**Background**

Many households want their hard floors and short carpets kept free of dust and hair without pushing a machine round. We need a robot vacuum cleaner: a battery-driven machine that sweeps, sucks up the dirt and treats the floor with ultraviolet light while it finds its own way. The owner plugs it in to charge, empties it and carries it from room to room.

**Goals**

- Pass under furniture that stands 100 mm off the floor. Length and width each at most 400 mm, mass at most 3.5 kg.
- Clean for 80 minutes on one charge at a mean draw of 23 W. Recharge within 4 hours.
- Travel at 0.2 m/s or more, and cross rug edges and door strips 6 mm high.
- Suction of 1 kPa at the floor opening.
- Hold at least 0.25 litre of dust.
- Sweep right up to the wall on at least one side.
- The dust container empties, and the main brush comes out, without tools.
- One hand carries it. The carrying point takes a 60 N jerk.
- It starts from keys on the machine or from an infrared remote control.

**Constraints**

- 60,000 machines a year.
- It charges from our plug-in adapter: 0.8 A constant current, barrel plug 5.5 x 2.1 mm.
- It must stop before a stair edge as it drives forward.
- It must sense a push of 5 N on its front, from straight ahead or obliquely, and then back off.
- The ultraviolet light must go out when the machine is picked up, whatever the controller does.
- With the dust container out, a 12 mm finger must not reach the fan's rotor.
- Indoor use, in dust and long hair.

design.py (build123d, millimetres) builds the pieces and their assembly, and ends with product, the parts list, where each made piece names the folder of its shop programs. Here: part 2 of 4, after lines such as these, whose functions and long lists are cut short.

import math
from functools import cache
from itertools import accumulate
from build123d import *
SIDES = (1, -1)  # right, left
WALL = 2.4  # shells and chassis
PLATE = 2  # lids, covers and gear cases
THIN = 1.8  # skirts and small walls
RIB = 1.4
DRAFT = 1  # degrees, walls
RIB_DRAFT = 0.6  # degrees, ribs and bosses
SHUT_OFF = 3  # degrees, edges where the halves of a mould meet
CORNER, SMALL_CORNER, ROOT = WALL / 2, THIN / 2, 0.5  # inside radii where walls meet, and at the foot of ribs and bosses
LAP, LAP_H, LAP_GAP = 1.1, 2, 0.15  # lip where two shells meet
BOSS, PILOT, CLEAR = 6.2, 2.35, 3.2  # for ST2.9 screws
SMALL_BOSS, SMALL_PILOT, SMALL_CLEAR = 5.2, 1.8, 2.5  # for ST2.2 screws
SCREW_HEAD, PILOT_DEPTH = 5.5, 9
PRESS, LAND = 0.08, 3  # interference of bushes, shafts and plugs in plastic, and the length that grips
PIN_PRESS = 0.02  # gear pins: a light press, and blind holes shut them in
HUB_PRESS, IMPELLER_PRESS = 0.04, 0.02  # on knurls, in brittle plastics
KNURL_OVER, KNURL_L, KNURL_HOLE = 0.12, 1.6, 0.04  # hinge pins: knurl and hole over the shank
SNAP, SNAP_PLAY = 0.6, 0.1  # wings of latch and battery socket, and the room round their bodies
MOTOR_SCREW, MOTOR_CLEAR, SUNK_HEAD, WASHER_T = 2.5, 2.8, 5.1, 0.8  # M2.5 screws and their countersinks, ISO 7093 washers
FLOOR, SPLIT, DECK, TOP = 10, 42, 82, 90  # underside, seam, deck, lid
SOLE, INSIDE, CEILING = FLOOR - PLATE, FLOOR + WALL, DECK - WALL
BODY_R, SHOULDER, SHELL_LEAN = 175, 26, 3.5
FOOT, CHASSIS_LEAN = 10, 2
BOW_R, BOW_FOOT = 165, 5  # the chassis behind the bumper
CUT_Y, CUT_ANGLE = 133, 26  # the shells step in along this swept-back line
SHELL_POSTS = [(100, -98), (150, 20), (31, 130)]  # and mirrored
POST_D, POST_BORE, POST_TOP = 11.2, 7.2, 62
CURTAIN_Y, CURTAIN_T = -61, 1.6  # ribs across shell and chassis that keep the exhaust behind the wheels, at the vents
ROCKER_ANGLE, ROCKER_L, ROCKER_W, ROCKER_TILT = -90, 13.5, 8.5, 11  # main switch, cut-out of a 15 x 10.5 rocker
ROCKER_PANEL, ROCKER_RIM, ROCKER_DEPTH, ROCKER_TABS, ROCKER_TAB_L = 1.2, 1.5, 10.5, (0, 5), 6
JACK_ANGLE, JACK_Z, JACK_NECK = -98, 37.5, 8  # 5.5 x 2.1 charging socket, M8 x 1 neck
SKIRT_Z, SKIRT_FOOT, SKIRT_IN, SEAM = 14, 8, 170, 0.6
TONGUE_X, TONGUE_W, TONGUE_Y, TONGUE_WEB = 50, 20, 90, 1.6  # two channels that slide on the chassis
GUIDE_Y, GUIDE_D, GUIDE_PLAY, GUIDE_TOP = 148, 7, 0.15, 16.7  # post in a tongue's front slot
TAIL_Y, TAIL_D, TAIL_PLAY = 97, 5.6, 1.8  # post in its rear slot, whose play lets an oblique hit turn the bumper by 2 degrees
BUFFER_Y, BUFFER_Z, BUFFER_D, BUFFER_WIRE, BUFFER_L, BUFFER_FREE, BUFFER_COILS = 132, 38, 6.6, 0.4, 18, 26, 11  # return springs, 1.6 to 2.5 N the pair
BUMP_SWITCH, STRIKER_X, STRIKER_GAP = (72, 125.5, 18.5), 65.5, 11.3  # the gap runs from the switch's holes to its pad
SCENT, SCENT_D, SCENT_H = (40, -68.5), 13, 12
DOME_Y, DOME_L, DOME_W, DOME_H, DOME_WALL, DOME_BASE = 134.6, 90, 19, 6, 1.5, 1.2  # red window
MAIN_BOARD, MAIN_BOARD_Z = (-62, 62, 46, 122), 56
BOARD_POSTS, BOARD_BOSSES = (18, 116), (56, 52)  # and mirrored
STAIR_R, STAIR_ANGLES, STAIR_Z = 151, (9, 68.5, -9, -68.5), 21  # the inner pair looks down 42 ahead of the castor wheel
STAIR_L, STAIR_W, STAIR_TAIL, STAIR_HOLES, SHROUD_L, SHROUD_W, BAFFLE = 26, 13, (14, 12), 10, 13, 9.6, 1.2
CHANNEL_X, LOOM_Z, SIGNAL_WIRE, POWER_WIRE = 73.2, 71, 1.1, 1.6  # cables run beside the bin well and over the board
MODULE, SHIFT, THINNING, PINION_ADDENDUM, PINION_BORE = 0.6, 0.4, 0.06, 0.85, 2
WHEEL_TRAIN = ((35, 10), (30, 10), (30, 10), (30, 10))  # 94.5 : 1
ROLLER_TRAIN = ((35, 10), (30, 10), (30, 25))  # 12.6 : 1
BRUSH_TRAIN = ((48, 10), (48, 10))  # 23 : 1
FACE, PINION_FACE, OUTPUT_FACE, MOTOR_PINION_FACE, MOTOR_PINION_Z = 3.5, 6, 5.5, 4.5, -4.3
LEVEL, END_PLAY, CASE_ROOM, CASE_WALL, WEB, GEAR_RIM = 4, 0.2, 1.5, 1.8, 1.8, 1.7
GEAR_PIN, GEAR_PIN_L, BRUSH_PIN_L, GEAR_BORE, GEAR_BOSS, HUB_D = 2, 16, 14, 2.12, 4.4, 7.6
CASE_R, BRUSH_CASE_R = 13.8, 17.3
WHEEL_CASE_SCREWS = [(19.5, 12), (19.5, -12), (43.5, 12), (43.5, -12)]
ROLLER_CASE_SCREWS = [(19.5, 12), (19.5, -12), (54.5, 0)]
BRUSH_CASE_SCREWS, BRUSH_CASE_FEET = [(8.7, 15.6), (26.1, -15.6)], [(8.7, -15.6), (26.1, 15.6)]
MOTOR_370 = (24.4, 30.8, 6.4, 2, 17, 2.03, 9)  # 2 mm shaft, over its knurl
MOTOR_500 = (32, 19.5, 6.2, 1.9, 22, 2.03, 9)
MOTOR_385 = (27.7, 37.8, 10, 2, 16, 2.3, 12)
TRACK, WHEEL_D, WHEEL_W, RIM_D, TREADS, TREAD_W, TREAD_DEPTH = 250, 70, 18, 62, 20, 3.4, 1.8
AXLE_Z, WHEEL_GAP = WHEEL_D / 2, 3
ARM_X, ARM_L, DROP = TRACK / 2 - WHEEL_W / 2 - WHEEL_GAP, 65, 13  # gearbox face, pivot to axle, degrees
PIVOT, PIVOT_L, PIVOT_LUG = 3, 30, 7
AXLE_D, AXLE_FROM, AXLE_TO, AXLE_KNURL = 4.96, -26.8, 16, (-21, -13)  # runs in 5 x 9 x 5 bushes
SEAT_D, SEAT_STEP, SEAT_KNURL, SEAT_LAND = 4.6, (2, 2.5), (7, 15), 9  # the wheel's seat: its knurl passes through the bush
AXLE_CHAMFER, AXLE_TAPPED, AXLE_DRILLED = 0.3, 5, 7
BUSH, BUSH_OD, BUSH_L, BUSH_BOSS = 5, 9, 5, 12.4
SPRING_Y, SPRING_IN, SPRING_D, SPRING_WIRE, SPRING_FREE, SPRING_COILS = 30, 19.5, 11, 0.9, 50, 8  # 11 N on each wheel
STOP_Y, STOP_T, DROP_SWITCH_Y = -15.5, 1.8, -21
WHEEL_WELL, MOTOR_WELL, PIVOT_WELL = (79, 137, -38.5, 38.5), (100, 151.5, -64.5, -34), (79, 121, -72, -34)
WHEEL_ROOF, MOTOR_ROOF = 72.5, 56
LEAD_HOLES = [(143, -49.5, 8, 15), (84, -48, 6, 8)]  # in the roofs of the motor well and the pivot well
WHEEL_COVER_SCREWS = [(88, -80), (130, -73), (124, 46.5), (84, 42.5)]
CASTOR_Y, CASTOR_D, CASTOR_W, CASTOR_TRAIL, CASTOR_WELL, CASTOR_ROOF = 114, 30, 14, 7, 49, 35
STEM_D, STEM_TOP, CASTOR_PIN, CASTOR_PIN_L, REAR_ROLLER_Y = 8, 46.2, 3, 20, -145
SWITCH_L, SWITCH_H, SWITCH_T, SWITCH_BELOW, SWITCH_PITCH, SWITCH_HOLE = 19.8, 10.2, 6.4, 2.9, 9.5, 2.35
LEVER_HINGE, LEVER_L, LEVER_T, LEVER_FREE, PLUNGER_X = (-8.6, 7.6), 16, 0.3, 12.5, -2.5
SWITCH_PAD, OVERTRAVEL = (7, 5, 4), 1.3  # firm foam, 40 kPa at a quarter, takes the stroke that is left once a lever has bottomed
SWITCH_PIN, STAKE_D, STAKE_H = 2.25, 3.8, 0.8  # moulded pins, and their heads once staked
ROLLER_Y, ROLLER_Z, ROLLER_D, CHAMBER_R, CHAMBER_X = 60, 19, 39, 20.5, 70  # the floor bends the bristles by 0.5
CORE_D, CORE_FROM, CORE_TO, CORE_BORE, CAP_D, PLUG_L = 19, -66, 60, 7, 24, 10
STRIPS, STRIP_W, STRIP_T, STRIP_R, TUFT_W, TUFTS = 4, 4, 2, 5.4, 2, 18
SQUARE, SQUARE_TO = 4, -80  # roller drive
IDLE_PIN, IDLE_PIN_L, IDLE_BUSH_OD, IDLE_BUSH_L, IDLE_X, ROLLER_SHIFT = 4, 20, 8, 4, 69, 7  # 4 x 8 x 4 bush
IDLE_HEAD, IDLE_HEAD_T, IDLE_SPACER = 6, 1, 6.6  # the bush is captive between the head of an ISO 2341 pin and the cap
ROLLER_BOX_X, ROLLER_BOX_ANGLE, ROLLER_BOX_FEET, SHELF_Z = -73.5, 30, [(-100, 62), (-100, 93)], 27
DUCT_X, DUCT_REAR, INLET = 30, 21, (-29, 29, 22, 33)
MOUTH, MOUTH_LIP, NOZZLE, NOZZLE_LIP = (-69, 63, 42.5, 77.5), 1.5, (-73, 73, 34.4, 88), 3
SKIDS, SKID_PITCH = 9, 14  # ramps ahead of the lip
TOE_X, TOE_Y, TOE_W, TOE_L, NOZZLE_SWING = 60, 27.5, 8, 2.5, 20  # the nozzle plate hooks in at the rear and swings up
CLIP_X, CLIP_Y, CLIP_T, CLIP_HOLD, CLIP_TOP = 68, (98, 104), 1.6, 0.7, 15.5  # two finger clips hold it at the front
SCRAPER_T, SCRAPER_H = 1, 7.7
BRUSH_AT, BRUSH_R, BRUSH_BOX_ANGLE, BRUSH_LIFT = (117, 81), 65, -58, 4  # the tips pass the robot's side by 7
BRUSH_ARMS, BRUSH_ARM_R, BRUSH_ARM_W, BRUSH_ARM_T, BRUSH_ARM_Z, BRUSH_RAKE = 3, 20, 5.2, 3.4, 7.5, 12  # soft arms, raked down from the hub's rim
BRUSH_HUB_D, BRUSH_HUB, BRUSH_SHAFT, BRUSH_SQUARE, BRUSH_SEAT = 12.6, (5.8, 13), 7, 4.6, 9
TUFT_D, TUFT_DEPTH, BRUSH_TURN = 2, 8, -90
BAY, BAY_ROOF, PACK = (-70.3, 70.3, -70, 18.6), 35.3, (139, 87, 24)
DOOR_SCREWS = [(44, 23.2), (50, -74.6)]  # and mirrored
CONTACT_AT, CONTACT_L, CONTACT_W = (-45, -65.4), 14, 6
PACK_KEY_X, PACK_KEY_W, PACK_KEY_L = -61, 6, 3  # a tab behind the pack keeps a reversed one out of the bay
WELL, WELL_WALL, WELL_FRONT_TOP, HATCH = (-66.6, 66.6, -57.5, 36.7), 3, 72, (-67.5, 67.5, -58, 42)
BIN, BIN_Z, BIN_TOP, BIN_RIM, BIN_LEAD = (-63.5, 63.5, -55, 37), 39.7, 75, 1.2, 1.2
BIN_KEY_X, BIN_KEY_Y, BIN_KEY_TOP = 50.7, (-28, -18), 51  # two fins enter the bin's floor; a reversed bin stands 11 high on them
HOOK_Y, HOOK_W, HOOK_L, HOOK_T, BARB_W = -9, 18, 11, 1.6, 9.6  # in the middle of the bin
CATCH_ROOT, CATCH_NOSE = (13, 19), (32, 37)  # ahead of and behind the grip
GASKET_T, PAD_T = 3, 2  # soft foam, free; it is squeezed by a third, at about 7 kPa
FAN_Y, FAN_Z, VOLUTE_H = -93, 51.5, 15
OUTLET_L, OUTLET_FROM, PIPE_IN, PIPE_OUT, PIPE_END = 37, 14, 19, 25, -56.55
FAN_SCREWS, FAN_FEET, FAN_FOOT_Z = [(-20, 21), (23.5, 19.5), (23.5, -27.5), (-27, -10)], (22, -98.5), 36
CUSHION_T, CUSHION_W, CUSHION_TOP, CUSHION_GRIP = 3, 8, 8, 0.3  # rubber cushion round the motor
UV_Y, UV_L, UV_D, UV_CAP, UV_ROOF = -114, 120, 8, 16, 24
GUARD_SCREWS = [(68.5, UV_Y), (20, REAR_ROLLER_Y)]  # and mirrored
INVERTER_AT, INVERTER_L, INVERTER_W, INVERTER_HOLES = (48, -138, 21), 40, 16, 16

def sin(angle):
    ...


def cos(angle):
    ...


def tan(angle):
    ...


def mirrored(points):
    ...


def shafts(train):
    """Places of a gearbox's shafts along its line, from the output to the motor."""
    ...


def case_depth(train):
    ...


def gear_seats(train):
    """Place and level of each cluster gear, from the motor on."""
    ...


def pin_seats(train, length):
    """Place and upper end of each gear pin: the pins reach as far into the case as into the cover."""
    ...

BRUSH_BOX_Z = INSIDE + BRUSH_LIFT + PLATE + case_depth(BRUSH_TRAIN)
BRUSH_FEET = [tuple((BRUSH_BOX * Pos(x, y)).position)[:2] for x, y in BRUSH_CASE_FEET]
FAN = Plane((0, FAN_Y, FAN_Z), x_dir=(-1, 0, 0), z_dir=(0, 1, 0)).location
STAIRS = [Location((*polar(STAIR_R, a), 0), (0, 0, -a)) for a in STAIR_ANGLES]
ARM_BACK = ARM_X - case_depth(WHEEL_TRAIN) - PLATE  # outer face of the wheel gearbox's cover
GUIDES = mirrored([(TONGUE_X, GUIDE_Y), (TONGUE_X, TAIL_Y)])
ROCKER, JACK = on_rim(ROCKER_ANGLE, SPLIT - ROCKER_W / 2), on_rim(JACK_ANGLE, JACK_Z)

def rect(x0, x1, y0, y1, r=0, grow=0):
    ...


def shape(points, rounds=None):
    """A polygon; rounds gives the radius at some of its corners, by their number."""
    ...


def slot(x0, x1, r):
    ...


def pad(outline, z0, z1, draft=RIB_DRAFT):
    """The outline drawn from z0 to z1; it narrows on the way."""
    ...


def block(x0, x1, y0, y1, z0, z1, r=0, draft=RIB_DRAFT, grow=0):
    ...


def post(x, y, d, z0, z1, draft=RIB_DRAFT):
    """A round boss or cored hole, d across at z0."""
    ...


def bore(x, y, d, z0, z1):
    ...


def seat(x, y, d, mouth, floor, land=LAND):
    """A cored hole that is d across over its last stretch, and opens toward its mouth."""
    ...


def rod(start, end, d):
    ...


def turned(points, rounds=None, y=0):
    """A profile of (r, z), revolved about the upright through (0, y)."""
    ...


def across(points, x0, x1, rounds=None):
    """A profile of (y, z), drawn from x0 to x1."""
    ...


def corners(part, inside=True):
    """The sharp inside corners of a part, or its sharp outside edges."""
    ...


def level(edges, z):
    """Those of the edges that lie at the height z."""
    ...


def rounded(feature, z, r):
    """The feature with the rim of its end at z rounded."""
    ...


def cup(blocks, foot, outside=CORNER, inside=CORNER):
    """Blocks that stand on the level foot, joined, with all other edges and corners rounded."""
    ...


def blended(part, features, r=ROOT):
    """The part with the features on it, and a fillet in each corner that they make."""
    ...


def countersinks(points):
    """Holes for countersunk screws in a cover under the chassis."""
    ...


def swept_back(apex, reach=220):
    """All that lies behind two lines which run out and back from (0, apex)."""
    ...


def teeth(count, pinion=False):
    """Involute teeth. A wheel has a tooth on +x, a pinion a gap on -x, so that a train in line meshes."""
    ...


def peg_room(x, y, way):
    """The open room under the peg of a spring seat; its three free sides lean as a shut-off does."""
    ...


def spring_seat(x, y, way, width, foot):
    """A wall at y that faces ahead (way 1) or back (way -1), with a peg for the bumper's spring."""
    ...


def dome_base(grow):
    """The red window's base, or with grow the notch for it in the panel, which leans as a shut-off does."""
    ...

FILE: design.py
def spindle(inset):
    """The red window's dome: an arc turned about a line across the robot."""
    radius = (DOME_W**2 / 4 + DOME_H**2) / (2 * DOME_H)
    arc, crown = (DOME_L**2 / 4 + DOME_H**2) / (2 * DOME_H) - inset, DECK + DOME_BASE + DOME_H - inset
    reach = math.sqrt(arc**2 - (arc - radius + inset) ** 2)
    axis_z = crown - radius + inset
    with BuildPart() as dome:
        with BuildSketch(Plane.XZ.offset(-DOME_Y)):
            with BuildLine():
                ThreePointArc((-reach, axis_z), (0, 2 * axis_z - crown), (reach, axis_z))
                Line((-reach, axis_z), (reach, axis_z))
            make_face()
        revolve(axis=Axis((0, DOME_Y, axis_z), (1, 0, 0)))
    return dome.part


def make_red_window():
    with BuildPart() as window:
        add(spindle(0))
        split(bisect_by=Plane.XY.offset(DECK + DOME_BASE))
        add(dome_base(0))
        add(spindle(DOME_WALL), mode=Mode.SUBTRACT)
    return window.part


def make_scent_holder():
    r = SCENT_D / 2
    with BuildPart() as holder:
        with BuildSketch(Plane.XZ):
            add(shape([(0, -SCENT_H), (r - 0.2, -SCENT_H), (r, 0), (r + 1.8, 0), (r + 1.8, 1), (r - 1.2, 1), (r - 1.4, 1.2 - SCENT_H), (0, 1.2 - SCENT_H)]))
        revolve(axis=Axis.Z)
        with PolarLocations(2.8, 3):
            Hole(1.2)
    return holder.part


# ---------------------------------------------------------------- chassis and bottom covers
@cache
def dish(inset):
    """The chassis as a solid, or with inset the room inside it."""
    low, top = FLOOR + inset, SPLIT + 2 * inset

    def bowl(r, foot):
        side = lambda z: (r - inset - (SPLIT - z) * tan(CHASSIS_LEAN), z)
        return turned([(0, low), side(low), side(top), (0, top)], {1: foot - inset})

    with BuildPart() as body:
        add(bowl(BODY_R, FOOT).rotate(Axis.Z, 180))
        add(pad(swept_back(CUT_Y - inset / cos(CUT_ANGLE) - 0.3), TOP - 20, SOLE, DRAFT), mode=Mode.INTERSECT)
        add(bowl(BOW_R, BOW_FOOT))
    return body.part


@cache
def wells(grow):
    """The wells that open to the floor, or with grow the hoods round them."""
    low, full, ledge = FLOOR + grow / 2 if grow else SOLE, CORNER + grow, CORNER + grow / 8  # beside the bin well there is room for a small radius only
    room = lambda area, roof: block(*area, low, roof + grow, 0, DRAFT, grow + (FLOOR - low) * tan(DRAFT))
    side = lambda s, area: (s * area[0], s * area[1], *area[2:])
    back, front, top = ROLLER_Y - CHAMBER_R - grow, ROLLER_Y + CHAMBER_R + grow, ROLLER_Z + CHAMBER_R + grow
    lean = (top - low) * tan(DRAFT)
    with BuildPart() as chamber:
        add(across([(back, low), (front + lean, low), (front, top), (back + lean, top)], -BODY_R, BODY_R, {2: CHAMBER_R - 1 + grow}))
        add(block(-CHAMBER_X - grow, CHAMBER_X + grow, 0, BODY_R, low, SPLIT + 5, draft=DRAFT), mode=Mode.INTERSECT)
    idle, pin, rear, lamp = IDLE_BUSH_OD / 2 + 0.3, CASTOR_PIN / 2 + 0.05, CASTOR_D / 2 + 1.5, UV_CAP / 2 + 0.4
    key = room((PACK_KEY_X - PACK_KEY_W / 2 - 1, PACK_KEY_X + PACK_KEY_W / 2 + 1, BAY[2] - PACK_KEY_L - 0.4, BAY[2] + 2), BAY_ROOF)
    bush = room((CHAMBER_X - 1, IDLE_X + IDLE_BUSH_L + IDLE_HEAD_T + ROLLER_SHIFT + 0.8, ROLLER_Y - idle, ROLLER_Y + idle), ROLLER_Z + IDLE_BUSH_OD / 2)
    duct = [] if grow else [room((-DUCT_X, DUCT_X, DUCT_REAR, ROLLER_Y - 10), BAY_ROOF)]  # its hood is a part of the bin well
    axle = room((-CASTOR_PIN_L / 2 - 0.3, CASTOR_PIN_L / 2 + 0.3, REAR_ROLLER_Y - pin, REAR_ROLLER_Y + pin), (CASTOR_D + CASTOR_PIN) / 2)
    wheel = ((WHEEL_WELL, WHEEL_ROOF), (MOTOR_WELL, MOTOR_ROOF), (PIVOT_WELL, MOTOR_ROOF))
    return [
        cup([room(BAY, BAY_ROOF), key], low, ledge),
        cup([chamber.part, bush, *duct], low, ledge),
        cup([post(0, CASTOR_Y, CASTOR_WELL + 2 * grow, low, CASTOR_ROOF + grow, DRAFT)], low, full),
        cup([room((-UV_L / 2 - 0.5, UV_L / 2 + 0.5, UV_Y - lamp, UV_Y + lamp), UV_ROOF)], low, full),
        cup([room((-CASTOR_W / 2 - 0.6, CASTOR_W / 2 + 0.6, REAR_ROLLER_Y - rear, UV_Y - lamp - WALL), CASTOR_D / 2 + rear)], low, full),
        cup([axle], low) if grow else axle,
        *[cup([room(side(s, area), roof) for area, roof in wheel], low, full, CORNER if grow else WALL) for s in SIDES],
    ]


def bin_room():
    """The room in the bin well. On each side of the duct a pocket goes down to the floor."""
    roof, lean = BAY_ROOF + WALL, (CEILING - INSIDE) * tan(RIB_DRAFT)
    with BuildPart() as room:
        add(block(*WELL, CEILING, INSIDE, grow=lean))
        add([block(x0, x1, y0, y1, FLOOR, roof, draft=DRAFT, grow=WALL) for x0, x1, y0, y1 in (BAY, (-DUCT_X, DUCT_X, DUCT_REAR - WALL, ROLLER_Y))], mode=Mode.SUBTRACT)
    return cup([room.part], CEILING, inside=ROOT)


def cover_screws():
    return mirrored(WHEEL_COVER_SCREWS + DOOR_SCREWS + GUARD_SCREWS)


def chassis_counterbores():
    """For the shell's screws, the brush drive's screws and the side brush's hub."""
    under = FLOOR + BRUSH_LIFT
    return [*[post(x, y, POST_BORE, FLOOR, POST_TOP - WALL) for x, y in mirrored(SHELL_POSTS)], *[post(x, y, 5.2, FLOOR, under) for x, y in BRUSH_FEET], post(*BRUSH_AT, BRUSH_HUB_D + 1.4, FLOOR, under)]


def chassis_notches():
    """Openings from the rim down: for the bumper's tongues, the main switch and the charging socket. Their sides lean as a shut-off does."""
    top, half, neck = SPLIT + 2 * LAP_H, TONGUE_W / 2 + 1, JACK_NECK / 2 + 0.05
    sill, lean = ROCKER_L / 2 - ROCKER_W / 4 * tan(SHUT_OFF), tan(SHUT_OFF)
    upright = lambda outline, place: (pad(outline, -2 * WALL, WALL, 0) & across([(-ROCKER_W, 0.5), (ROCKER_W, 0.5 + 2 * ROCKER_W * lean), (ROCKER_W, -3 * WALL), (-ROCKER_W, -3 * WALL)], -ROCKER_L, ROCKER_L)).moved(place)
    return [
        *[block(s * (TONGUE_X - half), s * (TONGUE_X + half), GUIDE_Y - GUIDE_D, BODY_R, top, SKIRT_Z - 0.6, draft=SHUT_OFF, grow=(top - SKIRT_Z) * tan(SHUT_OFF)) for s in SIDES],
        upright(shape([(-sill, -ROCKER_W / 2), (sill, -ROCKER_W / 2), (sill + 1.5 * ROCKER_W * lean, ROCKER_W), (-sill - 1.5 * ROCKER_W * lean, ROCKER_W)]), ROCKER),
        across([(-ROCKER_W / 2, -ROCKER_PANEL), (ROCKER_W, -ROCKER_PANEL), (ROCKER_W, -2 * WALL), (-ROCKER_W / 2, -2 * WALL)], -ROCKER_L / 2 - 1.2, ROCKER_L / 2 + 1.2).moved(ROCKER),
        upright(shape([(neck * (lean - 1), -neck), (neck * (1 - lean), -neck), (neck * (1 + 2 * lean), 2 * neck), (-neck * (1 + 2 * lean), 2 * neck)], {0: neck - 0.1, 1: neck - 0.1}), JACK),
    ]


def stair_windows():
    """Sender and receiver each look through a window of their own."""
    return [block(s * BAFFLE / 2, s * SHROUD_L / 2, -SHROUD_W / 2, SHROUD_W / 2, STAIR_Z, FLOOR, 0.5).moved(place) for place in STAIRS for s in SIDES]


def roller_slot():
    return block(-CHAMBER_X - WALL - 1, -CHAMBER_X + 1, ROLLER_Y - 4.5, ROLLER_Y + 4.5, SOLE, ROLLER_Z + 4, draft=SHUT_OFF, grow=0.5)


def peg_windows():
    """Under the pegs of the bumper's springs."""
    return [peg_room(s * TONGUE_X, BUFFER_Y - BUFFER_L, 1) for s in SIDES]


def make_chassis():
    roof, half = BAY_ROOF + WALL, ROLLER_Z + CHAMBER_R + WALL
    inverter = [(INVERTER_AT[0] + s * INVERTER_HOLES, *INVERTER_AT[1:]) for s in SIDES]
    uppers = [*inverter, *[(x, y, SHELF_Z) for x, y in ROLLER_BOX_FEET], *[(x, y, FAN_FOOT_Z) for x, y in mirrored([FAN_FEET])]]
    board_bosses = [(x, y, z) for place, z in ((BOARD_POSTS, CASTOR_ROOF + WALL), (BOARD_BOSSES, half)) for x, y in mirrored([place])]
    with BuildPart() as well_ribs:
        add([block(s * (BIN[1] - 0.4), s * (WELL[1] + 1), y - 0.8, y + 0.8, roof - 1, roof + 22) for s in SIDES for y in (-35, 12)])  # guides of the bin
        add([block(s * BIN_KEY_X - RIB / 2, s * BIN_KEY_X + RIB / 2, -50, 15, roof, BIN_Z, draft=0) for s in SIDES])  # rails under the bin
        add([block(s * BIN_KEY_X - THIN / 2, s * BIN_KEY_X + THIN / 2, *BIN_KEY_Y, roof, BIN_KEY_TOP) for s in SIDES])
        add([block(s * 45 - 0.8, s * 45 + 0.8, BIN[3] - 0.4, WELL[3] + 1.5, roof, roof + 22) for s in SIDES])  # these hold it against the fan's gasket
    with BuildPart() as well_notches:
        r = PIPE_OUT / 2 + 0.2
        add(block(-BIN[1], BIN[1], 0, ROLLER_Y, DECK, WELL_FRONT_TOP))
        add(pad(shape([(-r, -r), (r, -r), (r + 1.5, 3 * r), (-r - 1.5, 3 * r)], {0: r - 0.1, 1: r - 0.1}), 25, 45, 0).moved(FAN))  # for the fan's pipe
        add([block(-CHANNEL_X, CHANNEL_X, HOOK_Y + t * (CATCH_NOSE[0] - 2), HOOK_Y + t * (CATCH_NOSE[1] + 2), DECK, BIN_TOP) for t in SIDES])  # for the bin's catches
    with BuildPart() as stair_seat:
        add([block(-SHROUD_L / 2, SHROUD_L / 2, -SHROUD_W / 2, SHROUD_W / 2, INSIDE, STAIR_Z, 0.5, grow=RIB), *[post(s * STAIR_HOLES, 0, SMALL_BOSS, INSIDE, STAIR_Z) for s in SIDES]])
        add(bore(-STAIR_HOLES, 0, 2.2, STAIR_Z, STAIR_Z + 2.4))
        add(post(STAIR_HOLES, 0, SMALL_PILOT, STAIR_Z, INSIDE), mode=Mode.SUBTRACT)
    with BuildPart() as cradle:  # under the fan motor's cushion
        add(block(-12, 12, UV_Y - 1.2, UV_Y + 1.2, UV_ROOF + WALL, FAN_Z - 10))
        add(rod((0, UV_Y - 5, FAN_Z), (0, UV_Y + 5, FAN_Z), MOTOR_385[0] + 2 * CUSHION_T), mode=Mode.SUBTRACT)
    with BuildPart() as floor_ribs:
        add([block(s * x, s * (x + RIB), y0, y1, INSIDE, INSIDE + 5) for s in SIDES for x, y0, y1 in ((57, -105, -71), (81, -BODY_R, -73), (116, -BODY_R, -73), (8, 82, 92))])
        add([block(s * x0, s * x1, y, y + RIB, INSIDE, INSIDE + 5) for s in SIDES for x0, x1, y in ((61, BODY_R, -120.5), (138, BODY_R, -14))])
        add([block(s * MOTOR_WELL[1], s * BODY_R, CURTAIN_Y - 0.2, CURTAIN_Y + CURTAIN_T + 0.2, INSIDE, SPLIT) for s in SIDES])
        add(block(-1, 1, CASTOR_Y + CASTOR_WELL / 2 - 4, BOW_R, INSIDE, SPLIT))  # backs the bow where the bumper stops
        add(dish(WALL / 2), mode=Mode.INTERSECT)
    bosses = [post(x, y, POST_D, INSIDE, POST_TOP) for x, y in mirrored(SHELL_POSTS)]
    cover_bosses = lambda screws: [post(x, y, BOSS, INSIDE, SOLE + 13) for x, y in mirrored(screws)]
    bosses += cover_bosses(WHEEL_COVER_SCREWS + GUARD_SCREWS) + [post(x, y, BOSS + 0.2, INSIDE, z) for x, y, z in uppers]
    bosses += [post(x, y, BOSS + 0.2, z - 1, MAIN_BOARD_Z) for x, y, z in board_bosses] + [post(0, CASTOR_Y, STEM_D + 4.4, CASTOR_ROOF, STEM_TOP - END_PLAY)]
    bosses += [post(x, y, d, INSIDE, INSIDE + BRUSH_LIFT) for x, y, d in (*[(x, y, 8.6) for x, y in BRUSH_FEET], (*BRUSH_AT, BRUSH_HUB_D + 5))]
    bosses += [post(x + t * SWITCH_PITCH / 2, y, SMALL_BOSS, INSIDE, BUMP_SWITCH[2]) for x, y in mirrored([BUMP_SWITCH[:2]]) for t in SIDES]
    stop_ribs = [block(s * x0, s * x1, STOP_Y - STOP_T / 2, STOP_Y + STOP_T / 2, WHEEL_ROOF, z)
                 for s in SIDES for x0, x1, z in ((ARM_BACK, ARM_X, AXLE_Z + CASE_R), (WHEEL_WELL[0] - 1, ARM_BACK + 1, MOTOR_ROOF))]
    bearings = [block(s * x0, s * x1, PIVOT_WELL[2] - 1, 3 - ARM_L, MOTOR_ROOF, AXLE_Z - PIVOT / 2) for s in SIDES for x0, x1 in ((ARM_BACK - 4.2, ARM_BACK), (ARM_X, ARM_X + 4.2))]
    with BuildPart() as tray:
        add(blended(dish(0) - dish(WALL), [*wells(WALL), block(*WELL, FLOOR + WALL / 2, CEILING - 0.3, 2, grow=WELL_WALL)], CORNER))
        add(bin_room(), mode=Mode.SUBTRACT)
    with BuildPart() as chassis:
        add(blended(blended(tray.part, [floor_ribs.part]), [*bosses, cradle.part]))
        with BuildPart():  # lip inside the top shell
            add(bore(0, 0, 2 * (BODY_R - WALL + LAP), SPLIT, SPLIT + LAP_H))
            add(pad(swept_back(CUT_Y - 2 * WALL - 1), SPLIT, TOP, 0), mode=Mode.INTERSECT)
            add(dish(WALL), mode=Mode.SUBTRACT)
        add([well_notches.part, *chassis_notches()], mode=Mode.SUBTRACT)
        add([well_ribs.part, *cover_bosses(DOOR_SCREWS), *[stair_seat.part.moved(place) for place in STAIRS]])
        for s in SIDES:  # guide, spring seat and switch seat of the bumper
            x, y, z = BUMP_SWITCH
            add([bore(s * TONGUE_X, GUIDE_Y, GUIDE_D + 5, INSIDE, SKIRT_Z), bore(s * TONGUE_X, GUIDE_Y, GUIDE_D, SKIRT_Z, GUIDE_TOP), post(s * TONGUE_X, TAIL_Y, TAIL_D, INSIDE, GUIDE_TOP)])
            add(block(s * (TONGUE_X - TONGUE_W / 2 + 1), s * (TONGUE_X + TONGUE_W / 2 - 1), TONGUE_Y + 0.3, TONGUE_Y + 0.3 + RIB, INSIDE, SKIRT_Z, draft=0))
            add(spring_seat(s * TONGUE_X, BUFFER_Y - BUFFER_L, 1, BUFFER_D + 3, INSIDE))
            add(post(s * (x + SWITCH_PITCH / 2), y, SWITCH_PIN, z, z + SWITCH_T - 0.4))
            add(post(s * (x - SWITCH_PITCH / 2), y, SMALL_PILOT, z, INSIDE - 1.1), mode=Mode.SUBTRACT)
        add(wells(0), mode=Mode.SUBTRACT)
        add(blended(chassis.part, stop_ribs + bearings), mode=Mode.REPLACE)
        for s in SIDES:  # inside the wheel wells: the spring's peg, and the groove for the arm's pin
            x, r = s * (ARM_X - SPRING_IN), PIVOT / 2 + 0.03
            add([block(x - a, x + a, -SPRING_Y - b, -SPRING_Y + b, WHEEL_ROOF, WHEEL_ROOF - 4) for a, b in ((4.2, 0.7), (0.7, 4.2))])
            middle = s * (ARM_X + ARM_BACK) / 2
            bearing = [(-ARM_L - r - 0.05, AXLE_Z - 3), (-ARM_L + r + 0.05, AXLE_Z - 3), (-ARM_L + r, AXLE_Z + r), (-ARM_L - r, AXLE_Z + r)]
            add(across(bearing, middle - PIVOT_L / 2 - 0.15, middle + PIVOT_L / 2 + 0.15, {2: r - 0.02, 3: r - 0.02}), mode=Mode.SUBTRACT)
        with BuildSketch(Plane.XY.offset(FLOOR)):  # openings in the floor
            add(rect(ROLLER_BOX_X + 0.3, ROLLER_BOX_X - case_depth(ROLLER_TRAIN) - PLATE - 0.4, ROLLER_Y - 13, ROLLER_Y + 17.5))
            add([rect(s * (TOE_X - TOE_W / 2 - 0.5), s * (TOE_X + TOE_W / 2 + 0.5), TOE_Y - 0.2, TOE_Y + THIN + TOE_L + 1.5) for s in SIDES])  # for the nozzle plate's toes
            add([rect(s * (CLIP_X - 2), s * (CLIP_X + CLIP_T + 0.2), CLIP_Y[0] - 0.7, CLIP_Y[1] + 0.7) for s in SIDES])  # and its clips
        extrude(amount=WALL + CORNER, mode=Mode.SUBTRACT)
        holes = [roller_slot(), *chassis_counterbores(), post(0, CASTOR_Y, STEM_D + 0.2, CASTOR_ROOF, STEM_TOP)]
        holes += [room & block(-BODY_R, BODY_R, 0, BODY_R, SOLE, INSIDE, draft=0) for room in peg_windows()]
        holes += [bore(x, y, d, FLOOR, INSIDE + BRUSH_LIFT) for x, y, d in (*[(x, y, SMALL_CLEAR) for x, y in BRUSH_FEET], (*BRUSH_AT, BRUSH_SHAFT + 3.8))]
        holes += stair_windows()
        holes += [block(*INLET, BAY_ROOF - CORNER, roof, draft=0), block(-CONTACT_L / 2, CONTACT_L / 2, -CONTACT_W / 2, CONTACT_W / 2, BAY_ROOF - CORNER, roof, draft=0, grow=SNAP_PLAY).moved(Pos(*CONTACT_AT))]
        holes += [block(s * x - w / 2, s * x + w / 2, y - l / 2, y + l / 2, MOTOR_ROOF, MOTOR_ROOF + WALL, 2, 0) for s in SIDES for x, y, w, l in LEAD_HOLES]
        holes += [bore(s * (UV_L / 2 - 5), UV_Y, 5, UV_ROOF, UV_ROOF + WALL) for s in SIDES]
        add(holes, mode=Mode.SUBTRACT)
        pilots = [post(x, y, PILOT, FLOOR, FLOOR + PILOT_DEPTH + 0.5) for x, y in cover_screws()] + [post(x, y, PILOT, z, max(z - 2 * PILOT_DEPTH, INSIDE - 0.6)) for x, y, z in uppers]
        pilots += [post(x, y, PILOT, MAIN_BOARD_Z, z) for x, y, z in board_bosses]
        pilots += [bore(x, y, CLEAR, POST_TOP - WALL, POST_TOP) for x, y in mirrored(SHELL_POSTS)] + [bore(x, y, PILOT, FLOOR, GUIDE_TOP) for x, y in GUIDES]
        add(pilots, mode=Mode.SUBTRACT)
    return chassis.part


def drop_pad():
    """Where the pad of the right drop switch lies: under the tip of the lever, which has bottomed before the wheel hangs."""
    ahead, below = ARM_L + DROP_SWITCH_Y + LEVER_HINGE[0] + LEVER_L, LEVER_HINGE[1] + LEVER_T / 2
    y, z = ahead * cos(DROP) - below * sin(DROP) - ARM_L, AXLE_Z - ahead * sin(DROP) - below * cos(DROP)
    return ARM_BACK - 2.1 - SWITCH_PAD[1] / 2, y, z + OVERTRAVEL - SWITCH_PAD[2]


def make_right_wheel_cover():
    x0, x1, y0, y1 = WHEEL_WELL
    outer, rear, step = MOTOR_WELL[1] + 2, PIVOT_WELL[2] - 13, -SPRING_Y + 7
    with BuildPart() as cover:
        with BuildSketch(Plane.XY.offset(SOLE)):
            points = [(x0 - 3, rear), (x1 - 5, rear), (outer, MOTOR_WELL[2] + 4), (outer, y0 + 12), (x1 + 6, y0 + 20), (x1 + 6, y1 + 1), (x1 - 7, y1 + 13), (ARM_X + 3, y1 + 13), (ARM_X - 3, y1 + 8.4), (x0 - 3, y1 + 8.4)]
            add(shape(points, dict.fromkeys(range(len(points)), 4)))
            points = [(ARM_BACK - 1, step), (ARM_X + 1.5, step), (ARM_X + 1.5, y0), (x1 - 1, y0), (x1 - 1, y1 - 2), (ARM_X + 1.5, y1 - 2), (ARM_X + 1.5, 16), (ARM_BACK - 1, 16)]
            add(shape(points, dict.fromkeys(range(len(points)), 1)), mode=Mode.SUBTRACT)
        extrude(amount=PLATE)
        add(block(x0 + 0.3, x0 + 0.3 + RIB, PIVOT_WELL[2] + 4, y1 - 1.5, FLOOR, FLOOR + 9))
        add([block(a, b, -ARM_L - 5.5, -ARM_L + 1.3, FLOOR, AXLE_Z - PIVOT / 2) for a, b in ((ARM_BACK - 3.2, ARM_BACK - 0.2), (ARM_X + 0.2, ARM_X + 3.2))])  # shut the pin in
        add(block(x0 + 1, PIVOT_WELL[1] - 2, -ARM_L - 5, -ARM_L - 5 + RIB, FLOOR, FLOOR + 6))
        (x, y, z), (length, width, _) = drop_pad(), SWITCH_PAD
        add(block(x0 + 1, x + width / 2 + 0.1, y - length / 2 - 0.1, y + length / 2 + 0.1, FLOOR, z))  # its pad trips the drop switch 3 before the drop ends
        add(block(x - 1.6, x + 1.2, y - 2, y + 2, SOLE, z - THIN), mode=Mode.SUBTRACT)
        add(countersinks(WHEEL_COVER_SCREWS), mode=Mode.SUBTRACT)
    return cover.part


def make_left_wheel_cover():
    with BuildPart() as cover:
        add(make_right_wheel_cover())
        mirror(about=Plane.YZ, mode=Mode.REPLACE)
    return cover.part


def make_battery_door():
    (x, y), rear = DOOR_SCREWS[0], DOOR_SCREWS[1][1]
    with BuildPart() as door:
        with BuildSketch(Plane.XY.offset(SOLE)):
            add(rect(BAY[0] - 3, BAY[1] + 3, rear - 6, BAY[3] + 1.2, 3))
            add([rect(s * x - 6, s * x + 6, 0, y + 5, 4) for s in SIDES])
        extrude(amount=PLATE)
        add(countersinks(mirrored(DOOR_SCREWS)), mode=Mode.SUBTRACT)
    return door.part


def make_lamp_guard():
    reach, tail = GUARD_SCREWS[0][0] + 6, GUARD_SCREWS[1][0] + 6
    with BuildPart() as guard:
        with BuildSketch(Plane.XY.offset(SOLE)):
            add([rect(-reach, reach, UV_Y - 12, UV_Y + 12, 5), rect(-tail, tail, REAR_ROLLER_Y - CASTOR_D / 2 - 3.5, UV_Y, 8)])
            with Locations((0, UV_Y)):
                with GridLocations(12, 0, 8, 1):
                    RectangleRounded(9.6, 10, 1.5, mode=Mode.SUBTRACT)
            with Locations((0, REAR_ROLLER_Y)):
                RectangleRounded(CASTOR_W + 1.2, CASTOR_D + 0.6, 1, mode=Mode.SUBTRACT)
        extrude(amount=PLATE)
        add([block(s * (CASTOR_W / 2 + 0.8), s * CASTOR_PIN_L / 2, REAR_ROLLER_Y - 1.3, REAR_ROLLER_Y + 1.3, FLOOR, (CASTOR_D - CASTOR_PIN) / 2, draft=0) for s in SIDES])  # shut the roller's pin in
        add(countersinks(mirrored(GUARD_SCREWS)), mode=Mode.SUBTRACT)
    return guard.part

def ramp(inset):
    """The duct's sloping floor, or with inset the hollow under it. That is open to the rear, so its sides lean as a shut-off does."""
    x, foot, top, rear = DUCT_X - 0.4 - inset, MOUTH[2], BAY_ROOF - 2, DUCT_REAR + 0.7
    drop = inset * 1.6
    with BuildPart() as wedge:
        add(block(-x, x, rear - 3 * inset, foot - 2.4 * inset, SOLE - inset if inset else FLOOR, top, draft=SHUT_OFF if inset else DRAFT, grow=inset / 4))
        add(across([(foot + 2, FLOOR - 2.3 - drop), (rear - 1, top + 2.3 - drop), (rear - 10, top + 2.3 - drop), (rear - 10, 0), (foot + 2, 0)], -DUCT_X, DUCT_X), mode=Mode.INTERSECT)
    return wedge.part


def nozzle_mouth():
    return block(*MOUTH, FLOOR, SOLE - NOZZLE_LIP, 1)


def toe_rooms():
    """The open rooms under the toes and under the clips' barbs."""
    under = INSIDE + 0.1
    return [room for s in SIDES for room in (block(s * (TOE_X - TOE_W / 2), s * (TOE_X + TOE_W / 2), TOE_Y - TOE_L - 1, TOE_Y, FLOOR, under, draft=0),
                                             block(s * (CLIP_X + CLIP_T), s * (CLIP_X + CLIP_T + 2), *CLIP_Y, FLOOR, under, draft=0))]


def make_nozzle_plate():
    """It comes off without tools: two fingers press the clips inward, and it swings down about its toes."""
    low, lip, under, front = SOLE - NOZZLE_LIP, MOUTH_LIP, INSIDE + 0.1, NOZZLE[3]
    with BuildPart() as toes:
        toe = [(TOE_Y, FLOOR), (TOE_Y + THIN, FLOOR), (TOE_Y + THIN - 0.1, under + THIN), (TOE_Y - TOE_L, under + 1), (TOE_Y - TOE_L, under), (TOE_Y, under)]
        add(across(toe, TOE_X - TOE_W / 2, TOE_X + TOE_W / 2))
    with BuildPart() as clip:
        (start, end), outer, tip = CLIP_Y, CLIP_X + CLIP_T, CLIP_X + CLIP_T + 0.2 + CLIP_HOLD
        add(block(CLIP_X, outer, front - 6, end, FLOOR, low + 0.5))
        add(across([(front - 7, low), (start, low + 0.5), (end + 1, SOLE + 1.2), (end + 1, low - 1), (front - 7, low - 1)], CLIP_X - 1, outer + 1), mode=Mode.SUBTRACT)  # a skid
        with BuildSketch(Plane.XZ.offset(-start)):
            add(shape([(CLIP_X, FLOOR), (outer, FLOOR), (outer, under), (tip, under), (tip, under + 0.5), (outer - 0.4, CLIP_TOP), (CLIP_X + 0.1, CLIP_TOP)]))
        extrude(amount=end - start, dir=(0, 1, 0))
    with BuildPart() as nozzle:
        with BuildSketch(Plane.XY.offset(SOLE)):
            add([rect(*NOZZLE, 2), rect(-DUCT_X - 3, DUCT_X + 3, TOE_Y, ROLLER_Y, 1), rect(0, IDLE_X + 15, ROLLER_Y - 7, ROLLER_Y + 7, 3)])
            add([rect(s * TOE_X - 6, s * TOE_X + 6, TOE_Y, ROLLER_Y, 1) for s in SIDES])
        extrude(amount=PLATE)
        add(across([(front - 2, SOLE), (front, SOLE + 1), (front + 1, SOLE + 1), (front + 1, SOLE)], NOZZLE[0], NOZZLE[1]), mode=Mode.SUBTRACT)
        add(block(*MOUTH, SOLE, low, 1, 0, lip))  # lip round the mouth
        back = MOUTH[2] - lip - SCRAPER_T
        add(block(MOUTH[0], MOUTH[1], back - lip, back, SOLE, low, draft=0))  # the scraper lies between this rib and the lip
        with GridLocations(SKID_PITCH, 0, SKIDS, 1):
            add(across([(MOUTH[3] + lip, low), (front - 2, SOLE), (MOUTH[3] + lip, SOLE)], -RIB / 2, RIB / 2))
        add([ramp(0), *[part for right in (toes.part, clip.part) for part in (right, right.mirror(Plane.YZ))]])
        add([ramp(THIN), nozzle_mouth()], mode=Mode.SUBTRACT)
        end = IDLE_X + IDLE_BUSH_L + IDLE_HEAD_T + 0.4
        add([block(x, end + 2, ROLLER_Y - 1.3, ROLLER_Y + 1.3, FLOOR, z) for x, z in ((IDLE_X - 2, ROLLER_Z - IDLE_BUSH_OD / 2), (end, ROLLER_Z + 2))])  # carries the roller's bush, and stops its pin
    return nozzle.part


def make_scraper():
    with BuildPart() as scraper:
        with BuildSketch():
            RectangleRounded(MOUTH[1] - MOUTH[0], SCRAPER_H, 0.5)
        extrude(amount=SCRAPER_T)
    return scraper.part


def make_battery_pad():
    with BuildPart() as cushion:
        with BuildSketch():
            RectangleRounded(60, 25, 3)
        extrude(amount=PAD_T)
    return cushion.part


# ---------------------------------------------------------------- gearboxes
def gear_room(train, r, screws):
    depth = case_depth(train)
    with BuildPart() as room:
        add(pad(slot(0, shafts(train)[-1], r - CASE_WALL), -depth, -PLATE))
        add([post(x, y, SMALL_BOSS + 0.2, -PLATE, -depth) for x, y in screws], mode=Mode.SUBTRACT)
        fillet(level(room.edges(), -PLATE), SMALL_CORNER)
    return room.part


def gear_case(train, r, motor, screws, pins):
    """The cup of a gearbox. The motor seats on z = 0, the gears lie below, the output shaft is the z axis."""
    length, depth, (_, _, boss, _, pitch, _, _) = shafts(train)[-1], case_depth(train), motor
    with BuildPart() as walls:
        add(rounded(pad(slot(0, length, r), -depth, 0), 0, CORNER))
        add([post(x, y, SMALL_BOSS + 0.1, -depth, 0) for x, y in screws])
        add(gear_room(train, r, screws), mode=Mode.SUBTRACT)
    with BuildPart() as case:
        add(blended(walls.part, [post(x, 0, GEAR_BOSS + 0.1, -PLATE, z + END_PLAY) for x, z in gear_seats(train)]))
        holes = [bore(x, 0, GEAR_PIN - PIN_PRESS, z, -depth) for x, z in pin_seats(train, pins)] + [bore(length, 0, boss + 0.1, 0, -PLATE)]
        holes += [bore(length, s * pitch / 2, MOTOR_CLEAR, 0, -PLATE) for s in SIDES]
        holes += [post(x, y, SMALL_PILOT, -depth, 7 - depth) for x, y in screws] + [post(x, y, 2.4, 0, 8.5 - depth) for x, y in screws]
        add(holes, mode=Mode.SUBTRACT)
    return case.part


def gear_cover(train, r, screws, pins):
    """The plate that shuts a gear case, in the case's frame."""
    length, depth = shafts(train)[-1], case_depth(train)
    with BuildPart() as cover:
        with BuildSketch(Plane.XY.offset(-depth)):
            add(slot(0, length, r))
            with Locations(*screws):
                Circle(SMALL_BOSS / 2 + 0.05)
        extrude(amount=-PLATE)
        with BuildSketch(Plane.XY.offset(-depth)):  # lip that locates it
            add(slot(0, length, r - CASE_WALL - 0.06))
            add(slot(0, length, r - CASE_WALL - 1.06), mode=Mode.SUBTRACT)
            with Locations(*screws):
                Rectangle(SMALL_BOSS + 1, SMALL_BOSS + 1, mode=Mode.SUBTRACT)
        extrude(amount=1.1)
        add([post(x, 0, GEAR_BOSS + 0.1, -depth, z - FACE - PINION_FACE - END_PLAY) for x, z in gear_seats(train)])
        holes = [post(x, 0, GEAR_PIN + 0.18, top - FACE - PINION_FACE, z - pins - END_PLAY) for (x, z), (_, top) in zip(pin_seats(train, pins), gear_seats(train))]
        add(holes + [bore(x, y, SMALL_CLEAR, -depth, -depth - PLATE) for x, y in screws], mode=Mode.SUBTRACT)
    return cover.part


def make_wheel_case():
    depth, mouth = case_depth(WHEEL_TRAIN), 1 - BUSH_L
    with BuildPart() as case:
        add(blended(gear_case(WHEEL_TRAIN, CASE_R, MOTOR_370, WHEEL_CASE_SCREWS, GEAR_PIN_L), [bore(0, 0, BUSH_BOSS, mouth, WHEEL_GAP - 0.6)]))
        add(post(ARM_L, 0, PIVOT_LUG, -depth, 0))
        add([block(SPRING_Y - 2, SPRING_Y + 2, s * (CASE_R - 1), s * (CASE_R + 3), -depth, 7 - depth) for s in SIDES])  # spring peg above, stop below
        add([seat(0, 0, BUSH_OD - PRESS, mouth, mouth + BUSH_L), bore(0, 0, BUSH + 1, 0, WHEEL_GAP), seat(ARM_L, 0, PIVOT + 0.15, -depth, 0)], mode=Mode.SUBTRACT)
    return case.part


def switch_pins(staked):
    """Two pins on the wheel gearbox's cover carry the drop switch; a hot tool spreads their ends."""
    face = -case_depth(WHEEL_TRAIN) - PLATE
    end, places = face - SWITCH_T, [-DROP_SWITCH_Y + s * SWITCH_PITCH / 2 for s in SIDES]
    if staked:
        return [feature for x in places for feature in (post(x, 0, SWITCH_PIN, face, end), bore(x, 0, STAKE_D, end, end - STAKE_H))]
    spare = STAKE_H * (STAKE_D / (SWITCH_PIN - 0.15)) ** 2
    return [post(x, 0, SWITCH_PIN, face, end - spare) for x in places]


def wheel_case_lid(staked):
    depth = case_depth(WHEEL_TRAIN)
    with BuildPart() as cover:
        add(gear_cover(WHEEL_TRAIN, CASE_R, WHEEL_CASE_SCREWS, GEAR_PIN_L))
        add([post(0, 0, BUSH_BOSS, -depth - PLATE, -depth - BUSH_L - 0.4), bore(0, 0, BUSH_BOSS, -depth, 1 - depth), bore(ARM_L, 0, PIVOT_LUG, -depth, -depth - PLATE)])
        add(switch_pins(staked))
        add([post(0, 0, BUSH_OD, 1 - depth, 1 - depth - BUSH_L), bore(ARM_L, 0, PIVOT + 0.15, -depth, -depth - PLATE)], mode=Mode.SUBTRACT)
    return cover.part


def make_wheel_case_cover():
    return wheel_case_lid(staked=True)


def make_roller_case():
    with BuildPart() as case:
        add(gear_case(ROLLER_TRAIN, CASE_R, MOTOR_370, ROLLER_CASE_SCREWS, GEAR_PIN_L))
        add(post(0, 0, HUB_D + 3.6, -PLATE, -2 * LEVEL + 0.6))
        add([post(0, 0, HUB_D + 0.25, -2 * LEVEL, -1.2), bore(0, 0, HUB_D - 1.2, 0, -PLATE)], mode=Mode.SUBTRACT)
        with Locations(*[(shafts(ROLLER_TRAIN)[-1], s * MOTOR_370[4] / 2, -PLATE) for s in SIDES]):  # the motor's screws lie flush, under the wide pinion
            Cone(SUNK_HEAD / 2, MOTOR_CLEAR / 2, (SUNK_HEAD - MOTOR_CLEAR) / 2, align=(Align.CENTER, Align.CENTER, Align.MIN), mode=Mode.SUBTRACT)
    return case.part


def foot(x0, x1, z0, z1, notches):
    """A shelf that stands out along z from z0 to z1, lies on y = 0 and has open slots at the (x, z) of its screws."""
    with BuildPart() as shelf:
        add(block(x0, x1, 0, WALL, z0, z1))
        for x, z in notches:
            way = math.copysign(1, z1 - z0)
            with BuildSketch(Plane.XZ.offset(1)):
                add(shape([(x - CLEAR / 2, z - way * CLEAR / 2), (x + CLEAR / 2, z - way * CLEAR / 2), (x + CLEAR / 2 + 0.1, z1 + way), (x - CLEAR / 2 - 0.1, z1 + way)], {0: 1.5, 1: 1.5}))
            extrude(amount=-WALL - 2, mode=Mode.SUBTRACT)
    return shelf.part


def make_roller_case_cover():
    depth, (x, y0), (_, y1) = case_depth(ROLLER_TRAIN), *ROLLER_BOX_FEET
    shelf = foot(y0 - ROLLER_Y - 5, y1 - ROLLER_Y + 5, -depth - PLATE, x - ROLLER_BOX_X - 4.5, [(y - ROLLER_Y, x - ROLLER_BOX_X) for y in (y0, y1)])
    with BuildPart() as cover:
        add(gear_cover(ROLLER_TRAIN, CASE_R, ROLLER_CASE_SCREWS, GEAR_PIN_L))
        add([shelf.moved(Rot(0, 0, -ROLLER_BOX_ANGLE) * Pos(0, SHELF_Z - ROLLER_Z)), bore(0, 0, HUB_D, -depth, 1 - depth)])
        add(bore(0, 0, 4.15, 1 - depth, -depth - PLATE), mode=Mode.SUBTRACT)
    return cover.part


def make_brush_case():
    with BuildPart() as case:
        add(gear_case(BRUSH_TRAIN, BRUSH_CASE_R, MOTOR_500, BRUSH_CASE_SCREWS + BRUSH_CASE_FEET, BRUSH_PIN_L))
        add(post(0, 0, GEAR_BOSS + 0.1, -PLATE, -2 * LEVEL + END_PLAY))
        add(bore(0, 0, GEAR_PIN - PIN_PRESS, -1.2, -2 * LEVEL), mode=Mode.SUBTRACT)
    return case.part


def make_brush_case_cover():
    depth, end = case_depth(BRUSH_TRAIN), FLOOR + BRUSH_LIFT - 0.4 - BRUSH_BOX_Z
    with BuildPart() as cover:
        add(gear_cover(BRUSH_TRAIN, BRUSH_CASE_R, BRUSH_CASE_SCREWS + BRUSH_CASE_FEET, BRUSH_PIN_L))
        add(bore(0, 0, BRUSH_SHAFT + 3.4, -depth, end))
        add(bore(0, 0, BRUSH_SHAFT + 0.15, -depth, end), mode=Mode.SUBTRACT)
    return cover.part


def gear_rim(count):
    """Radius of the middle of the rim under the teeth."""
    return MODULE * (count / 2 - SHIFT - 1.25) - GEAR_RIM / 2


def gear_wheel(count, face, hub, cored):
    """Teeth from z = 0 down, on a web that is cored from the face at z = cored."""
    with BuildPart() as wheel:
        extrude(teeth(count), face, dir=(0, 0, -1))
        with BuildSketch(Plane.XY.offset(cored)):
            Circle(gear_rim(count) - GEAR_RIM / 2)
            Circle(hub / 2, mode=Mode.SUBTRACT)
        extrude(amount=face - WEB if cored else WEB - face, mode=Mode.SUBTRACT)
    return wheel.part


def cluster_gear(wheel, pinion):
    with BuildPart() as gear:
        add(gear_wheel(wheel, FACE, GEAR_BOSS + 1, 0))
        extrude(Plane.XY.offset(-FACE) * teeth(pinion, True), PINION_FACE, dir=(0, 0, -1))
        add(bore(0, 0, GEAR_BORE, 0, -FACE - PINION_FACE), mode=Mode.SUBTRACT)
    return gear.part


def make_cluster_gear():
    return cluster_gear(WHEEL_TRAIN[1][0], WHEEL_TRAIN[0][1])


def make_brush_cluster_gear():
    return cluster_gear(BRUSH_TRAIN[1][0], BRUSH_TRAIN[0][1])


def make_wheel_gear():
    """z = 0 is the face of the teeth toward the wheel."""
    with BuildPart() as gear:
        add(gear_wheel(WHEEL_TRAIN[0][0], OUTPUT_FACE, HUB_D + 0.8, -OUTPUT_FACE))
        add([post(0, 0, HUB_D + 0.1, 0, 3 * LEVEL - END_PLAY), bore(0, 0, HUB_D + 0.8, -OUTPUT_FACE, -OUTPUT_FACE - 0.3)])
        add(bore(gear_rim(WHEEL_TRAIN[0][0]), 0, GEAR_RIM - 0.2, -OUTPUT_FACE, -OUTPUT_FACE - 0.3))  # gate pad
        add(seat(0, 0, AXLE_D - PRESS, 3 * LEVEL, -2 * LEVEL, 2 * LEVEL + LAND), mode=Mode.SUBTRACT)
    return gear.part


def make_roller_gear():
    top = 3 * LEVEL - 1.2 - END_PLAY
    with BuildPart() as gear:
        add(gear_wheel(ROLLER_TRAIN[0][0], OUTPUT_FACE, HUB_D - 0.6, -OUTPUT_FACE))
        add([post(0, 0, HUB_D + 0.2, 0, top), bore(0, 0, HUB_D - 0.6, -OUTPUT_FACE, -OUTPUT_FACE - 0.3), bore(0, 0, 4, -OUTPUT_FACE, -OUTPUT_FACE - 3.3)])
        add([block(-SQUARE / 2, SQUARE / 2, -SQUARE / 2, SQUARE / 2, top, top - 6.5, grow=0.12), post(0, 0, 3.6, top - 6.5, -4)], mode=Mode.SUBTRACT)
    return gear.part


def make_brush_gear():
    level = BRUSH_BOX_Z - 2 * LEVEL
    collar, neck, end, half = INSIDE + BRUSH_LIFT + PLATE + END_PLAY - level, BRUSH_HUB[1] + 0.2 - level, BRUSH_SEAT - level, BRUSH_SQUARE / 2
    with BuildPart() as gear:
        add(gear_wheel(BRUSH_TRAIN[0][0], OUTPUT_FACE, GEAR_BOSS + 1, 0))
        add([bore(0, 0, BRUSH_SHAFT + 2, -OUTPUT_FACE, collar), bore(0, 0, BRUSH_SHAFT, collar, neck), block(-half, half, -half, half, neck, end, 0.6)])
        add([bore(0, 0, GEAR_BORE, 0, -8), post(0, 0, SMALL_PILOT, end, -8)], mode=Mode.SUBTRACT)
    return gear.part


def pinion(count):
    with BuildPart() as gear:
        extrude(teeth(count, True), MOTOR_PINION_FACE, dir=(0, 0, -1))
        CounterSinkHole(PINION_BORE / 2, PINION_BORE / 2 + 0.3, counter_sink_angle=90)
    return gear.part


def make_pinion():
    return pinion(WHEEL_TRAIN[-1][1])


def make_roller_pinion():
    return pinion(ROLLER_TRAIN[-1][1])


# ---------------------------------------------------------------- wheels
def make_axle():  # the knurls under gear and wheel are drawn smooth
    r, seat_r, edge = AXLE_D / 2, SEAT_D / 2, AXLE_CHAMFER
    with BuildPart() as axle:
        with BuildSketch(Plane.XZ):
            add(shape([(0, AXLE_FROM), (r - edge, AXLE_FROM), (r, AXLE_FROM + edge), (r, SEAT_STEP[0]), (seat_r, SEAT_STEP[1]), (seat_r, AXLE_TO - edge), (seat_r - edge, AXLE_TO), (0, AXLE_TO)]))
        revolve(axis=Axis.Z)
        with Locations((0, 0, AXLE_TO)):
            Hole(MOTOR_SCREW / 2, AXLE_TAPPED)
        add(bore(0, 0, MOTOR_SCREW - 0.45, AXLE_TO, AXLE_TO - AXLE_DRILLED), mode=Mode.SUBTRACT)
    return axle.part


def rim(inset):
    return post(0, 0, RIM_D - 2 * inset, 0, WHEEL_W - inset, DRAFT)


def hub_room():
    return rounded(rim(PLATE), WHEEL_W - PLATE, PLATE / 2)


def make_wheel_hub():
    """z = 0 faces the gearbox. It is pressed on the axle's knurl, as far as its end."""
    reach = AXLE_TO - WHEEL_GAP
    with BuildPart() as spokes:
        with PolarLocations(0, 6):
            add(block(4, RIM_D / 2 - 1, -RIB / 2, RIB / 2, WHEEL_W - PLATE, WHEEL_W / 2))
    with BuildPart() as hub:
        add(blended(blended(rim(0) - hub_room(), [post(0, 0, 9.8, WHEEL_W - PLATE, 0, DRAFT)], PLATE / 2), [spokes.part]))
        add([seat(0, 0, SEAT_D - HUB_PRESS, 0, reach, SEAT_LAND), bore(0, 0, MOTOR_CLEAR, reach, WHEEL_W), post(0, 0, 6.4, WHEEL_W, reach + 1.5)], mode=Mode.SUBTRACT)
    return hub.part


def make_tyre():
    r, middle = WHEEL_D / 2, WHEEL_W / 2
    with BuildPart() as tyre:
        add(turned([(0, 0), (r - 0.15, 0), (r, middle), (r - 0.15, WHEEL_W), (0, WHEEL_W)]).rotate(Axis.Z, 90))
        add(rim(0), mode=Mode.SUBTRACT)
        for face, start in ((0, 90 / TREADS), (WHEEL_W, -90 / TREADS)):  # two staggered rows of grooves
            with PolarLocations(0, TREADS, start):
                add(block(r - TREAD_DEPTH, r + 1, -TREAD_W / 2, TREAD_W / 2, face, middle + (0.4 if face else -0.4)), mode=Mode.SUBTRACT)
    return tyre.part


def make_support_wheel():
    r, half, hub = CASTOR_D / 2, CASTOR_W / 2, CASTOR_PIN / 2 + 1.8
    with BuildPart() as wheel:
        with BuildSketch(Plane.XZ):
            with BuildLine():
                ThreePointArc((r - 1.3, -half), (r, 0), (r - 1.3, half))
                for s in SIDES:
                    Polyline((r - 1.3, s * half), (r - 3, s * half), (r - 3.15, s), (hub + 0.15, s), (hub, s * (half + 0.2)), (0, s * (half + 0.2)), (0, 0))
            make_face()
        revolve(axis=Axis.Z)
        fillet(corners(wheel.part), PLATE / 2)
        Hole(CASTOR_PIN / 2 + 0.08)
    return wheel.part


def make_castor_fork():
    under, top, inner, outer = CASTOR_D + 2, CASTOR_ROOF - 0.6, CASTOR_W / 2 + 0.3, CASTOR_PIN_L / 2 + 0.1
    with BuildPart() as fork:
        add(block(-outer, outer, -CASTOR_TRAIL - 5, STEM_D / 2 + 3, under, top, 1, 0))
        add([block(s * inner, s * outer, -CASTOR_TRAIL - 5, 5 - CASTOR_TRAIL, under, CASTOR_D / 2 - 4, 1) for s in SIDES])
        add([bore(0, 0, STEM_D + 4, top, CASTOR_ROOF), post(0, 0, STEM_D, CASTOR_ROOF, STEM_TOP)])
        add([post(0, 0, PILOT, STEM_TOP, under), rod((-CASTOR_PIN_L, -CASTOR_TRAIL, CASTOR_D / 2), (CASTOR_PIN_L, -CASTOR_TRAIL, CASTOR_D / 2), CASTOR_PIN + KNURL_HOLE)], mode=Mode.SUBTRACT)
    return fork.part


def coil(d, wire, length):
    with BuildPart() as spring:
        with BuildSketch():
            Circle(d / 2)
            Circle(d / 2 - wire, mode=Mode.SUBTRACT)
        extrude(amount=length)
    return spring.part


def make_wheel_spring():  # coil springs are drawn as tubes of their fitted length
    return coil(SPRING_D, SPRING_WIRE, WHEEL_ROOF - AXLE_Z - CASE_R)


def make_bumper_spring():
    return coil(BUFFER_D, BUFFER_WIRE, BUFFER_L)


# ---------------------------------------------------------------- brushes
def strip_section(gap):
    """Backing and bristles of a brush strip, across its length."""
    foot, neck, head = STRIP_R - gap, TUFT_W / 2 + gap, STRIP_R + STRIP_T + gap
    side = [(foot, STRIP_W / 2 + gap), (head, STRIP_W / 2 + gap), (head, neck), (ROLLER_D / 2 - 0.05, neck)]
    return shape(side + [(x, -y) for x, y in reversed(side)])


def core_section():
    with BuildSketch() as section:
        Circle(CORE_D / 2)
        Rectangle(CORE_BORE, CORE_BORE, mode=Mode.SUBTRACT)
        with PolarLocations(0, STRIPS):
            add(strip_section(0.1), mode=Mode.SUBTRACT)
    return section.sketch


def make_roller_core():
    with BuildPart() as core:
        extrude(core_section(), CORE_TO - CORE_FROM, dir=(0, 0, 1))
    return core.part


def roller_cap():
    """z = 0 lies on the core's end."""
    half = CORE_BORE / 2
    with BuildPart() as cap:
        add(bore(0, 0, CAP_D, 0, PLATE))
        add([block(-half, half, -half, half, z0, z1, 0.5, draft, PRESS / 2) for z0, z1, draft in ((0, -LAND, 0), (-LAND, -PLUG_L, RIB_DRAFT))])
    return cap.part


def make_roller_drive_cap():
    half, neck = SQUARE / 2 + 0.02, CORE_FROM - ROLLER_BOX_X - 0.5
    with BuildPart() as cap:
        add([roller_cap(), post(0, 0, 6, PLATE, neck), block(-half, half, -half, half, neck, CORE_FROM - SQUARE_TO)])
        add([post(0, 0, 3.6, -PLUG_L, 0), post(0, 0, 2.4, 0, neck - 1.5)], mode=Mode.SUBTRACT)
    return cap.part


def make_roller_idle_cap():
    spacer, pin_end = IDLE_X - 0.3 - CORE_TO, IDLE_X + IDLE_BUSH_L + 0.1 - IDLE_PIN_L - CORE_TO
    with BuildPart() as cap:
        add([roller_cap(), post(0, 0, IDLE_SPACER, PLATE, spacer)])
        add(seat(0, 0, IDLE_PIN - PRESS, spacer, pin_end, 2 * LAND), mode=Mode.SUBTRACT)
    return cap.part


def rake(r):
    """Height of the middle of the side brush's arms and tufts at the radius r."""
    return BRUSH_ARM_Z - (r - BRUSH_HUB_D / 2) * tan(BRUSH_RAKE)


def tuft_root(end):
    """A straight tuft, from inside its arm out to the radius `end`."""
    return rod(*[(r, 0, rake(r)) for r in (BRUSH_ARM_R - TUFT_DEPTH, end)], TUFT_D)


def make_side_brush_hub():
    """Soft, and moulded round its three tufts."""
    (low, top), half, root = BRUSH_HUB, BRUSH_SQUARE / 2, BRUSH_HUB_D / 2 - 1
    with BuildPart() as arm:
        with BuildSketch(Plane.YZ.offset(root)):
            with Locations((0, rake(root))):
                Ellipse(BRUSH_ARM_W / 2, BRUSH_ARM_T / 2)
        extrude(amount=(BRUSH_ARM_R - root) / cos(BRUSH_RAKE), dir=(cos(BRUSH_RAKE), 0, -sin(BRUSH_RAKE)))
        add(tuft_root(BRUSH_ARM_R + 1), mode=Mode.SUBTRACT)
    with BuildPart() as hub:
        add([post(0, 0, BRUSH_HUB_D, BRUSH_ARM_Z, z, DRAFT) for z in (low, top)])
        with PolarLocations(0, BRUSH_ARMS):
            add(arm.part)
        add([block(-half, half, -half, half, top, BRUSH_SEAT, 0.5, grow=0.06), bore(0, 0, SMALL_CLEAR, low, top), bore(0, 0, 5, low, BRUSH_SEAT - 1.2)], mode=Mode.SUBTRACT)
    return hub.part


# ---------------------------------------------------------------- bin and filter
def bin_body(inset):
    return block(*BIN, BIN_TOP, BIN_Z + inset, 4, DRAFT, -inset)


def dust_room():
    return rounded(bin_body(THIN), BIN_Z + THIN, SMALL_CORNER)
